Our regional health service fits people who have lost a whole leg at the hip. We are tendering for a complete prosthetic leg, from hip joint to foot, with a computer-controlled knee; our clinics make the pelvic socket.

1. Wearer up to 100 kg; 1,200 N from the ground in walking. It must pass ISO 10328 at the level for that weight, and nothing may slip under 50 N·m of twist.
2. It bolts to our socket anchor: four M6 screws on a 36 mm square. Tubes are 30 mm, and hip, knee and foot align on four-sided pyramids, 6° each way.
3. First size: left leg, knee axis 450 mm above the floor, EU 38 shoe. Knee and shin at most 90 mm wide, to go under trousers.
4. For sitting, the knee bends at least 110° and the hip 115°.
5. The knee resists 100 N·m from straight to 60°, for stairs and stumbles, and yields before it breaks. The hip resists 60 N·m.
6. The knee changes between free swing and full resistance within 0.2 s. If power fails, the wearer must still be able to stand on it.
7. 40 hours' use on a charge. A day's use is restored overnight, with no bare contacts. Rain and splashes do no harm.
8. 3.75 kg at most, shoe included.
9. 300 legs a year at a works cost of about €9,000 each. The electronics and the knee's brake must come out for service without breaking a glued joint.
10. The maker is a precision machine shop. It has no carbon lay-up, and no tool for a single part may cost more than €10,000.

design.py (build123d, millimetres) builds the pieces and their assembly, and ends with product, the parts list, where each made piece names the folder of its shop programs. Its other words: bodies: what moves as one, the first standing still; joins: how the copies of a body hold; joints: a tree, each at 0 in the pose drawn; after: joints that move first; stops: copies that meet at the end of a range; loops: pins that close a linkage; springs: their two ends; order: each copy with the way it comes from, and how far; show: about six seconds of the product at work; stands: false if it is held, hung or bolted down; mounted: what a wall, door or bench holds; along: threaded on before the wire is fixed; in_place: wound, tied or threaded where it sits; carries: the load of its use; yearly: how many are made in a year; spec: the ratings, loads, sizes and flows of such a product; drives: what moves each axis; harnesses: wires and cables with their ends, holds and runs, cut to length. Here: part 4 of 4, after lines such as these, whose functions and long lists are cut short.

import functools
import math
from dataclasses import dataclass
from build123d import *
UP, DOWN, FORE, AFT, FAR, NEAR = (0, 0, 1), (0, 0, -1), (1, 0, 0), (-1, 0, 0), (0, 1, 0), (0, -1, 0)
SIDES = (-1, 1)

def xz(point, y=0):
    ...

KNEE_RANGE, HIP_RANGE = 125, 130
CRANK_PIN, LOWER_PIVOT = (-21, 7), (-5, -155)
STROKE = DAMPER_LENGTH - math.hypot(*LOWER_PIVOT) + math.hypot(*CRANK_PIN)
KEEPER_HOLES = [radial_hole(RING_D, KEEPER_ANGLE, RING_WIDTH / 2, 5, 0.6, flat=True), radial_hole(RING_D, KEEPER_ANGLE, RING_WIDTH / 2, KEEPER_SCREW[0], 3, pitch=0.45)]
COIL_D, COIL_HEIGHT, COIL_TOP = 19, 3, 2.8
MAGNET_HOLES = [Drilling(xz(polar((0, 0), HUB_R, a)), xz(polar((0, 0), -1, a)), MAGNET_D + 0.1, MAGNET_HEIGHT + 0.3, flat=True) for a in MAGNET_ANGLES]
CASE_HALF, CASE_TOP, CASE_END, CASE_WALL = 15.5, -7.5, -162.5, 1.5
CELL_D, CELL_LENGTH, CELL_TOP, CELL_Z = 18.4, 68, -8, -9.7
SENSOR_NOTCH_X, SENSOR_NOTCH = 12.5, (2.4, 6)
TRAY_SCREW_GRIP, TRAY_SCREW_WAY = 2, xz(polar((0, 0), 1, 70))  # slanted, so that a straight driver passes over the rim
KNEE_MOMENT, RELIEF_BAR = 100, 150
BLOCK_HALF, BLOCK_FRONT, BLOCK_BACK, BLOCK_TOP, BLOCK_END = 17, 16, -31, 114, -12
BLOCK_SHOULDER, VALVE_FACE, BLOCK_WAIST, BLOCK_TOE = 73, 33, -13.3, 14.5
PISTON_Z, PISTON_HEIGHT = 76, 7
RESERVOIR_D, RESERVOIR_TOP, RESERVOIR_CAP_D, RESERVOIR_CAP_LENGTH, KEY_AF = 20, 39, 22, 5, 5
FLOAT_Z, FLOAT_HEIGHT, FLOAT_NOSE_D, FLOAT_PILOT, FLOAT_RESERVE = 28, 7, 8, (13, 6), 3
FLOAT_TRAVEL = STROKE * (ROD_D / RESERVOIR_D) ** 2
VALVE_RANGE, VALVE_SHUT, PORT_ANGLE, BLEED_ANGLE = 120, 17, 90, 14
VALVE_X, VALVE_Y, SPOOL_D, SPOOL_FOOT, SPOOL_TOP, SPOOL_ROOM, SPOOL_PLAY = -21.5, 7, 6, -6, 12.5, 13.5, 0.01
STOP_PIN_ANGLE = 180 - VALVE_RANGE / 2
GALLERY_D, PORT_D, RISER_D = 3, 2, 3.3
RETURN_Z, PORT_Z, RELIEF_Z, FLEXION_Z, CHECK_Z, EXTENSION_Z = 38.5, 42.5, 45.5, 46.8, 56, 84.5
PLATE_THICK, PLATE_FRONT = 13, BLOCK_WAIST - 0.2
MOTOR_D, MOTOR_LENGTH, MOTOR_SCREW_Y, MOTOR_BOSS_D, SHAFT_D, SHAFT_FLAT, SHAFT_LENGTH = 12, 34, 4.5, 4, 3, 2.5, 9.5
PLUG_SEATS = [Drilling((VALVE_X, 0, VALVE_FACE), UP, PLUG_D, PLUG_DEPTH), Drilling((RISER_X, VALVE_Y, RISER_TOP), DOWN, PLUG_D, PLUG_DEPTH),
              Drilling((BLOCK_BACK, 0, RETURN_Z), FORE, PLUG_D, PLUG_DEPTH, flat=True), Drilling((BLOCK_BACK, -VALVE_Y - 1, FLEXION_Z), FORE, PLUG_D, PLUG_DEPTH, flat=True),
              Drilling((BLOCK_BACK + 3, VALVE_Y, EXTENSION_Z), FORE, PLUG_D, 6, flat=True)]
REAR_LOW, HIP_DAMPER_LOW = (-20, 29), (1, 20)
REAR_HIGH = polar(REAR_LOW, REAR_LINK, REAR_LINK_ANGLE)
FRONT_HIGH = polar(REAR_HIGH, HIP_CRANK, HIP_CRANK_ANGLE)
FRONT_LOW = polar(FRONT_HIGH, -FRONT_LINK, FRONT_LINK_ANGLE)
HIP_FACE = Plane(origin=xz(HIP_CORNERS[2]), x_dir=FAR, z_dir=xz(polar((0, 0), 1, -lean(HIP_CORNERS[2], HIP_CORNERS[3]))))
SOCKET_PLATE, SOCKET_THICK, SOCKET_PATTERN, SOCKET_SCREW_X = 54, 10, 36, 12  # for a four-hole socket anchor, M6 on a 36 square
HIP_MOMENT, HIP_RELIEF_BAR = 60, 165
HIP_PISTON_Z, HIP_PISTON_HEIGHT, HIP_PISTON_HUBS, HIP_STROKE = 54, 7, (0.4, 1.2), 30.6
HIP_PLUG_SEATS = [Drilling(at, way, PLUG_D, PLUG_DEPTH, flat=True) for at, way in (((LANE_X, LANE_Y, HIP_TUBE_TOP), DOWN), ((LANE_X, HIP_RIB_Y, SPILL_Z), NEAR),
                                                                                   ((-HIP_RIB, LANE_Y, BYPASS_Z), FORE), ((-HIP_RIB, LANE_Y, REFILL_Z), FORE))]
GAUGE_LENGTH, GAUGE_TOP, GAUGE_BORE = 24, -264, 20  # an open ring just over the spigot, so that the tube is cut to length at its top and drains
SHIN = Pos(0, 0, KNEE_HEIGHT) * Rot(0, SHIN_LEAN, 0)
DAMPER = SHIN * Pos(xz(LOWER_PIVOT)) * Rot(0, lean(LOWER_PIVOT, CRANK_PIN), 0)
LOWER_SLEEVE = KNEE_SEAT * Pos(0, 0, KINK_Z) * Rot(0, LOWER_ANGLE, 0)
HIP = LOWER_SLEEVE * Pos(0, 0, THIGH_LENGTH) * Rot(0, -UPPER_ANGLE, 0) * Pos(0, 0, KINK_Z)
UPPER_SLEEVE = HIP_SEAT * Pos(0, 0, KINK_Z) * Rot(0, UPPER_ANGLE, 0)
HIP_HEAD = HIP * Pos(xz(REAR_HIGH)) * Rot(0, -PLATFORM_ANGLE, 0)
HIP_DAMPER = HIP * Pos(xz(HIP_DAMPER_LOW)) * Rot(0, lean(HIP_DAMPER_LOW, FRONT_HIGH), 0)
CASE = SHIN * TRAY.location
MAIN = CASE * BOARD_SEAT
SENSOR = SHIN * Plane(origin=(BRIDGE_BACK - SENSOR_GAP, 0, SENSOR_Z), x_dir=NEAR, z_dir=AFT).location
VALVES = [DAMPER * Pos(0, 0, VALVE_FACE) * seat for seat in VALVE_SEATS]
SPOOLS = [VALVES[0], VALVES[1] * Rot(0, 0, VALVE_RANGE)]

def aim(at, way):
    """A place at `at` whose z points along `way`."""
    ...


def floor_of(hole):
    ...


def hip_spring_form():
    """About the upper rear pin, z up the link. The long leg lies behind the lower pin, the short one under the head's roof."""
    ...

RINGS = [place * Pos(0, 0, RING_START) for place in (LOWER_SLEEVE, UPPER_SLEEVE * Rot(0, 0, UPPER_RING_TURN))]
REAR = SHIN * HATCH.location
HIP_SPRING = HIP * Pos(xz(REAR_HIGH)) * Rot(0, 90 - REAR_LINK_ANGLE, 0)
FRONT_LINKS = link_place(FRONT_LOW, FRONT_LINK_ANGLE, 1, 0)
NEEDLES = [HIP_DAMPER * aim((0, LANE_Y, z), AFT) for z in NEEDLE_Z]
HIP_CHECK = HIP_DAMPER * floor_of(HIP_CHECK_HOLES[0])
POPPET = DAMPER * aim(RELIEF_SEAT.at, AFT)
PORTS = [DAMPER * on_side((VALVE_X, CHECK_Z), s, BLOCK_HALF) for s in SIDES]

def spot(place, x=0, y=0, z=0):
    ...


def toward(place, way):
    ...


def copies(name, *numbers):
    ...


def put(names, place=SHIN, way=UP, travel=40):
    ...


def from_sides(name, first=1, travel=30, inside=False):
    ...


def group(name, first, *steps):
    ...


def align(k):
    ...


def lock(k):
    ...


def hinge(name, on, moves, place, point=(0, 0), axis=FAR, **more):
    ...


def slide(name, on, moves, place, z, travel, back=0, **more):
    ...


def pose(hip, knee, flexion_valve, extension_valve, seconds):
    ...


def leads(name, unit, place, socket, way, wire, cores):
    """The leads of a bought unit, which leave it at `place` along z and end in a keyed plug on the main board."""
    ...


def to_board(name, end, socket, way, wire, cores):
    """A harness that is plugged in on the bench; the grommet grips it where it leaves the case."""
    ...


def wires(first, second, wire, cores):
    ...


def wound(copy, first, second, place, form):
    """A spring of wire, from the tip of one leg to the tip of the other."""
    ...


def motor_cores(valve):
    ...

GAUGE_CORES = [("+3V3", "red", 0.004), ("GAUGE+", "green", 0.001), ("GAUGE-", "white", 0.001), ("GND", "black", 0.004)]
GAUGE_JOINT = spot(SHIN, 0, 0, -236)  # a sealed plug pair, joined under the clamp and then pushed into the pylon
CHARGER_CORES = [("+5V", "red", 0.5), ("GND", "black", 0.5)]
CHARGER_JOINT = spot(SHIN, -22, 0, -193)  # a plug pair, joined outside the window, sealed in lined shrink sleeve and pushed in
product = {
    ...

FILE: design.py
    "joints": [
        # The hip's linkage is plane
        hinge("hip", "pelvis", "rear links", HIP, REAR_HIGH, NEAR, range=[0, HIP_RANGE], holds_by="load"),  # it swings freely; the standing wearer keeps it on its stop
        hinge("hip rear pivot", "rear links", "thigh", HIP, REAR_LOW),
        hinge("hip front pivot", "thigh", "front links", HIP, FRONT_LOW),
        hinge("hip damper pivot", "thigh", "hip cylinder", HIP, HIP_DAMPER_LOW),
        slide("hip piston", "hip cylinder", "hip rod", HIP_DAMPER, HIP_PISTON_Z, HIP_STROKE),
        hinge("knee", "thigh", "shin", SHIN, range=[0, KNEE_RANGE], holds_by="load"),  # the wearer moves it, against the damper
        hinge("knee damper pivot", "shin", "knee cylinder", SHIN, LOWER_PIVOT),
        slide("knee piston", "knee cylinder", "knee rod", DAMPER, PISTON_Z, STROKE + 0.01),
        slide("reservoir", "knee cylinder", "reservoir piston", DAMPER, FLOAT_Z, FLOAT_TRAVEL, FLOAT_RESERVE, holds_by="load"),  # it floats on the oil
        hinge("flexion valve", "knee cylinder", "flexion spool", VALVES[0], axis=UP, range=[0, VALVE_RANGE]),  # from its bleed to open
        hinge("extension valve", "knee cylinder", "extension spool", VALVES[1], axis=DOWN, range=[0, VALVE_RANGE]),  # from open to its bleed
    ],
    "loops": [
        {"between": ["front links", "pelvis"], "at": spot(HIP, *xz(FRONT_HIGH)), "axis": list(FAR)},
        {"between": ["hip rod", "front links"], "at": spot(HIP, *xz(FRONT_HIGH)), "axis": list(FAR)},
        {"between": ["knee rod", "thigh"], "at": spot(SHIN, *xz(CRANK_PIN)), "axis": list(FAR)},
    ],
    "stops": [
        {"joint": "knee", "at": 0, "between": ["Knee head-1", "Extension pad-1"]}, {"joint": "knee", "at": KNEE_RANGE, "between": ["Knee head-1", "Flexion pad-1"]},
        {"joint": "hip", "at": 0, "between": ["Hip head-1", "Hip pad-1"]}, {"joint": "hip", "at": HIP_RANGE, "between": ["Rear link-1", "Hip body-1"]},
        *[{"joint": joint, "at": end, "between": [f"Stop pin-{n}", "Motor plate-1"]} for n, joint in ((1, "flexion valve"), (2, "extension valve")) for end in (0, VALVE_RANGE)],
    ],
    "springs": [
        {"copy": "Reservoir spring-1", "from": ["knee cylinder", spot(DAMPER, 0, 0, BLOCK_END + RESERVOIR_CAP_LENGTH)], "to": ["reservoir piston", spot(DAMPER, 0, 0, FLOAT_Z)]},
        wound("Hip spring-1", "rear links", "pelvis", HIP_SPRING, hip_spring_form()),
    ],
    "drives": [{"joint": joint, "by": [f"Valve motor-{n}", f"Motor shaft-{n}"], "rated": 0.04, "peak": 0.09, "speed": 1150} for n, joint in ((1, "flexion valve"), (2, "extension valve"))],
    # VBAT: 3.6 V from the cell through a slow 1 A fuse, for two DRV8837 bridges (1.8 A) that turn the valve motors (0.35 A each, 0.75 A for 10 ms at starting) on J3 and J4.
    # +3V3: 0.6 A regulator, for processor, radio, motion sensor, angle sensor (I2C, J2) and load gauge (INA333, J5). +3V3_ENC feeds the encoders only while a motor turns.
    # +5V: 0.5 A from the inductive receiver (J6), for the 0.3 A charger, which the cell's thermistor stops below 3 and above 45 degrees C.
    # At rest 17 mA; the motors run 0.2 s in a stride of 1.1 s, which makes 85 mA in walking: 42 hours on a charge, if nine tenths of them are walked.
    "harnesses": [
        leads("Battery leads", "Battery-1", CASE * Pos(0, CELL_TOP - CELL_LENGTH, CELL_Z + 5) * Rot(90, 0, 90), "J1", [21], "AWG28 silicone",
              [("CELL", "red", 0.75), ("GND", "black", 0.75), ("NTC", "white", 0.001)]),
        {"name": "Angle sensor cable", "after": "Battery-1",
         "ends": {"sensor": {"board": "Sensor board-1", "ref": "J1"}, "board": {"board": "Main board-1", "ref": "J2"}},
         "holds": {"notch": {"by": "glue", "on": "Tray-1", "at": spot(CASE, SENSOR_NOTCH_X, CASE_TOP + 1, 1.1 - SENSOR_NOTCH[1]), "along": toward(CASE, NEAR)},  # silicone, which seals the notch
                   "wall": {"by": "tape", "on": "Tray-1", "at": spot(CASE, CASE_HALF - 1.1, -62, -5), "along": toward(CASE, NEAR)}},
         "runs": [["sensor", 28, spot(SHIN, 19, -6, -35), spot(SHIN, 24, -12.5, -34), "notch", 60, "wall", 34, "board"]],
         "wires": wires("sensor", "board", "AWG30 silicone", [("+3V3", "red", 0.01), ("GND", "black", 0.01), ("SCL", "yellow", 0.01), ("SDA", "blue", 0.01)])},
        *[leads(f"{name} motor leads", f"Valve motor-{k + 1}", DAMPER * Pos(VALVE_X + 2, SIDES[k] * VALVE_Y, VALVE_FACE - PLATE_THICK - MOTOR_LENGTH) * Rot(0, 180, 0), socket,
                [40, spot(SHIN, -15, SIDES[k] * VALVE_Y, -185), "grommet", 5], "AWG32 silicone", motor_cores(net))
          for k, (name, net, socket) in enumerate((("Flexion", "FLEX", "J3"), ("Extension", "EXT", "J4")))],
        to_board("Load gauge cable", {"by": "M5 4", "at": GAUGE_JOINT, "out": toward(SHIN, UP), "mates": "Load gauge leads.plug", "body": "shin"}, "J5",
                 [50, spot(SHIN, -8, -4, -196), "grommet", 5], "AWG30 silicone", GAUGE_CORES),
        {"name": "Load gauge leads", "after": "@pylon",
         "ends": {"gauge": {"on": "Load gauge-1", "by": "lead", "at": spot(SHIN, -GAUGE_BORE / 2 - 1, 0, GAUGE_TOP), "out": toward(SHIN, UP), "row": list(FAR), "pitch": 1},
                  "plug": {"by": "M5 4", "at": GAUGE_JOINT, "out": toward(SHIN, DOWN), "mates": "Load gauge cable.unit", "body": "shin"}},
         "runs": [["gauge", 48, "plug"]], "wires": wires("gauge", "plug", "AWG30 silicone", GAUGE_CORES)},
        to_board("Charger cable", {"by": "PicoBlade 2", "at": CHARGER_JOINT, "out": list(FAR), "mates": "Charger leads.plug", "body": "shin"}, "J6",
                 [60, spot(SHIN, -8, 14, -196), "grommet", 5], "AWG30 silicone", CHARGER_CORES),
        {"name": "Charger leads", "after": "@rear cover",
         "ends": {"coil": {"on": "Charging receiver-1", "by": "lead", "at": spot(REAR, 5, 3, COIL_TOP - COIL_HEIGHT), "out": toward(REAR, DOWN), "row": list(FAR), "pitch": 1},
                  "plug": {"by": "PicoBlade 2", "at": CHARGER_JOINT, "out": list(NEAR), "mates": "Charger cable.unit", "body": "shin"}},
         "runs": [["coil", 40, "plug"]], "wires": wires("coil", "plug", "AWG30 silicone", CHARGER_CORES)},
    ],
    "order": [
        group("rod", "Piston rod-1", put("Piston-1", DAMPER, DOWN), put("Bore seal-2", DAMPER, DOWN)),
        group("gland", "Gland-1", put(["Rod seal-1", "Wiper ring-1"], DAMPER, UP), put(["Rod guide-1", "Bore seal-1"], DAMPER, DOWN)),
        *[group(f"spool {k + 1}", f"Valve spool-{k + 1}", put(f"Spool seal-{k + 1}", DAMPER, DOWN), put(f"Stop pin-{k + 1}", place * Rot(0, 0, STOP_PIN_ANGLE), FORE))
          for k, place in enumerate(SPOOLS)],
        group("valve drive", "Motor plate-1", *[put([f"Valve motor-{n}", f"Motor shaft-{n}"], DAMPER, DOWN) for n in (1, 2)],
              *[put(part, DAMPER, UP) for part in (copies("Motor screw", 1, 2, 3, 4), copies("Spool bearing"), "@spool 1", "@spool 2")]),
        group("reservoir", "Reservoir piston-1", put("Reservoir seal-1", DAMPER, DOWN)),
        group("damper", "Cylinder block-1", *[put(f"Gallery plug-{k + 1}", DAMPER * floor_of(h), UP, 50) for k, h in enumerate(PLUG_SEATS)],
              *from_sides("Port cap"), *from_sides("Check ball"), *from_sides("Check spring"),
              *[put(part, POPPET) for part in ("Relief poppet-1", "Relief spring-1", "Relief screw-1", "Sealing nut-1")],
              *[put(f"{part}-{k + 1}", place) for k, place in enumerate(PORTS) for part in ("Bonded washer", "Port plug")],
              *[put(part, DAMPER, DOWN, 70) for part in ("@valve drive", copies("Plate screw", 1, 2, 3, 4), "@reservoir", "Reservoir spring-1", "Reservoir cap-1")],
              *[put(part, DAMPER, UP, 90) for part in ("@rod", "@gland", "Rod eye-1")]),
        group("electronics", "Stop bridge-1", put("Extension pad-1"), put(copies("Flexion pad"), SHIN, AFT),
              put("Tray-1", SHIN, DOWN), put(copies("Tray screw"), SHIN * aim((0, 0, 0), TRAY_SCREW_WAY), DOWN), put("Lid gasket-1", CASE),
              *[put(part, SENSOR) for part in (copies("Sensor washer"), "Sensor board-1")], *[put(part, MAIN) for part in ("Main board-1", copies("Board screw", 1, 2, 3, 4))],
              put("Battery-1", CASE), *[put(part, SENSOR) for part in ("Sensor hood-1", copies("Sensor screw"))],
              put("Lid-1", CASE), put("Sound vent-1", CASE), put(copies("Lid screw", *range(1, 9)), CASE), put("Grommet-1", CASE)),
        group("knee head", "Knee head-1", *from_sides("Knee bearing"), *from_sides("Knee seal"), *from_sides("Damper bearing"),
              *[put(f"Angle magnet-{k + 1}", SHIN * floor_of(h)) for k, h in enumerate(MAGNET_HOLES)], *lock(1)),
        group("pylon", "Pylon-1", put("Load gauge-1", SHIN, DOWN, 60), put("Trim ring-1", SHIN, DOWN), put("Ankle receiver-1", SHIN, DOWN)),
        group("rear cover", "Rear cover-1", put(copies("Charger magnet", 1, 2, 3, 4), REAR, DOWN), put("Charging receiver-1", REAR, DOWN)),
        group("foot", "Keel-1", put("Ankle block-1"), put(copies("Keel bolt"), SHIN, DOWN), *lock(0), put("Heel cushion-1", Pos(), DOWN),
              put("Sole plate-1", Pos(), DOWN), put(copies("Toe bolt"), Pos(), DOWN), put(copies("Toe nut"), Pos())),
        group("hip gland", "Hip gland-1", put(["Hip rod seal-1", "Hip gland seal-1"], HIP_DAMPER, DOWN)),
        group("hip rod", "Hip rod-1", put("Eye bush-1", HIP, NEAR),
              *[put(part, HIP_DAMPER, DOWN) for part in ("@hip gland", "Stop shim-1", "Valve shim-1", "Hip piston-1", "Valve shim-2", *copies("Disc spring", 1, 2, 3), "Hip relief nut-1")]),
        *[group(f"needle {k + 1}", f"Hip needle-{k + 1}", put(f"Needle seal-{k + 1}", place)) for k, place in enumerate(NEEDLES)],
        group("hip damper", "Hip cylinder-1", *[put(f"Hip gallery plug-{k + 1}", HIP_DAMPER * floor_of(h)) for k, h in enumerate(HIP_PLUG_SEATS)],
              *[put(part, HIP_CHECK, UP, 50) for part in ("Check ball-3", "Check spring-3", "Check plug-1")], *from_sides("Hip bush", 9),
              *[put(part, HIP_DAMPER, UP, 80) for part in ("Foam sleeve-1", "Cup plug-1", "@hip rod")],
              *[put(f"@needle {k + 1}", place) for k, place in enumerate(NEEDLES)]),
        group("hip head", "Hip head-1", *from_sides("Hip bush", 3), *from_sides("Hip bush", 7, 9, inside=True), put("Socket plate-1", HIP_HEAD), put(copies("Socket screw"), HIP_HEAD, DOWN, 60)),
        group("hip spring", "Spring arbor-1", put("Hip spring-1", HIP, NEAR)),
        group("hip", "Hip body-1", *lock(2), *from_sides("Hip bush"), *from_sides("Hip bush", 5, 9, inside=True), put(copies("Hip pad"), HIP_HEAD),
              put("@hip damper", HIP, UP, 150), put(copies("Hip spacer"), HIP, AFT), put("Hip pin-3", HIP, FAR, 60), put("Pin screw-1", HIP, NEAR),
              put(copies("Front link"), HIP), put("Link spacer-1", HIP, FORE), put("@hip spring", HIP, AFT), put("@hip head", HIP_HEAD),
              put(copies("Front pin"), HIP, NEAR, 60), put(copies("Front pin screw", 1, 2, 3, 4), FRONT_LINKS, FAR), put(copies("Hip pin"), HIP, NEAR, 60),
              *from_sides("Rear link"), *from_sides("Link screw"), *from_sides("Link screw", 3), put("Hip cover-1", HIP, FORE),
              put(copies("Cover screw", 1, 2, 3, 4), HIP * HIP_FACE.location)),
        {"put": ["Shin frame-1"]}, *from_sides("Knee insert", 1, 10, inside=True), *from_sides("Stub bush", 1, 10, inside=True), put("Kneeling pad-1", SHIN, FORE),
        # Case and damper, wired to each other, go in and come out together
        put(["@electronics", "@damper"], travel=230), put(copies("Bridge screw"), SHIN, FORE), *from_sides("Stub axle"), *from_sides("Pivot cap"),
        put("@knee head"), put(copies("Thrust washer")), put("Knee axle-1", SHIN, NEAR, 80),
        *from_sides("Axle cap"), *from_sides("Axle screw"), put(copies("Eye washer"), SHIN, AFT), put("Trunnion-1", SHIN, NEAR, 70), put("Trunnion screw-1", DAMPER, AFT),
        *from_sides("Pivot cap", 3), put("@pylon", SHIN, DOWN, 50), put(copies("Clamp screw"), SHIN, NEAR), put("@rear cover", REAR), put(copies("Rear cover screw"), REAR),
        put("@foot", SHIN, DOWN), *align(0), {"put": ["Keel sock-1"], "in_place": "opened"}, {"put": ["Foot shell-1"], "in_place": "opened"},  # stretched over the keel
        {"put": ["Shoe sole-1", "Shoe upper-1", "Inner shoe panel-1", "Outer shoe panel-1"], "in_place": "opened"},
        put("Lower adapter-1"), *align(1), put("Lower clamp ring-1", LOWER_SLEEVE), put("Keeper screw-1", RINGS[0] * floor_of(KEEPER_HOLES[0])),
        put("Thigh tube-1", LOWER_SLEEVE), put("Pinch screw-1", SHIN, NEAR),
        group("upper adapter", "Upper adapter-1", put("Clamp ring-1", UPPER_SLEEVE)), put("@upper adapter", LOWER_SLEEVE), put("Pinch screw-2", RINGS[1], NEAR),
        put("@hip", HIP), *align(2),
    ],
    "show": [pose(0, 0, 110, 0, 0.2), pose(14, 65, 110, 0, 0.8), pose(30, 2, 110, 50, 0.6), pose(30, 2, 45, 50, 0.2), pose(0, 0, 45, 0, 0.9), pose(0, 0, VALVE_RANGE, 0, 0.2),
             pose(62, 95, VALVE_RANGE, 0, 0.9), pose(55, 65, VALVE_RANGE, 70, 0.4), pose(55, 65, VALVE_SHUT, 0, 0.2), pose(0, 0, VALVE_SHUT, 0, 1),
             pose(0, 0, 55, 0, 0.2), pose(100, 100, 55, 0, 1.3), pose(0, 0, 0, 0, 1.2)],
    "stands": False,
    "mounted": ["Socket plate-1"],  # bolted to the wearer's pelvic socket
    "carries": [{"on": ["Sole plate-1"], "newtons": 1200, "way": [0, 0, 1]}],  # the ground under a walking wearer of 100 kg
    "spec": {
        "grams": 3750,
        "volts": 3.6, "run_hours": 40,
        "loads": [{"in": "Cylinder block-1", "bar": RELIEF_BAR}, {"joint": "knee", "newton_metres": KNEE_MOMENT},
                  {"in": "Hip cylinder-1", "bar": HIP_RELIEF_BAR}, {"joint": "hip", "newton_metres": HIP_MOMENT}],
        "flows": [{"of": "oil", "bar": RELIEF_BAR, "in": spot(DAMPER, 0, 8, z), "out": spot(DAMPER, 0, 7, RESERVOIR_TOP - 2), "open": {valve: opened}, "shut": {valve: shut}, "bore": PORT_D}
                  for valve, z, opened, shut in (("flexion valve", CHECK_Z, VALVE_RANGE, VALVE_SHUT), ("extension valve", EXTENSION_Z, 0, VALVE_RANGE - VALVE_SHUT))],
        "mates": [["Socket plate-1", f"holes {SOCKET_PATTERN}"]],
    },
}
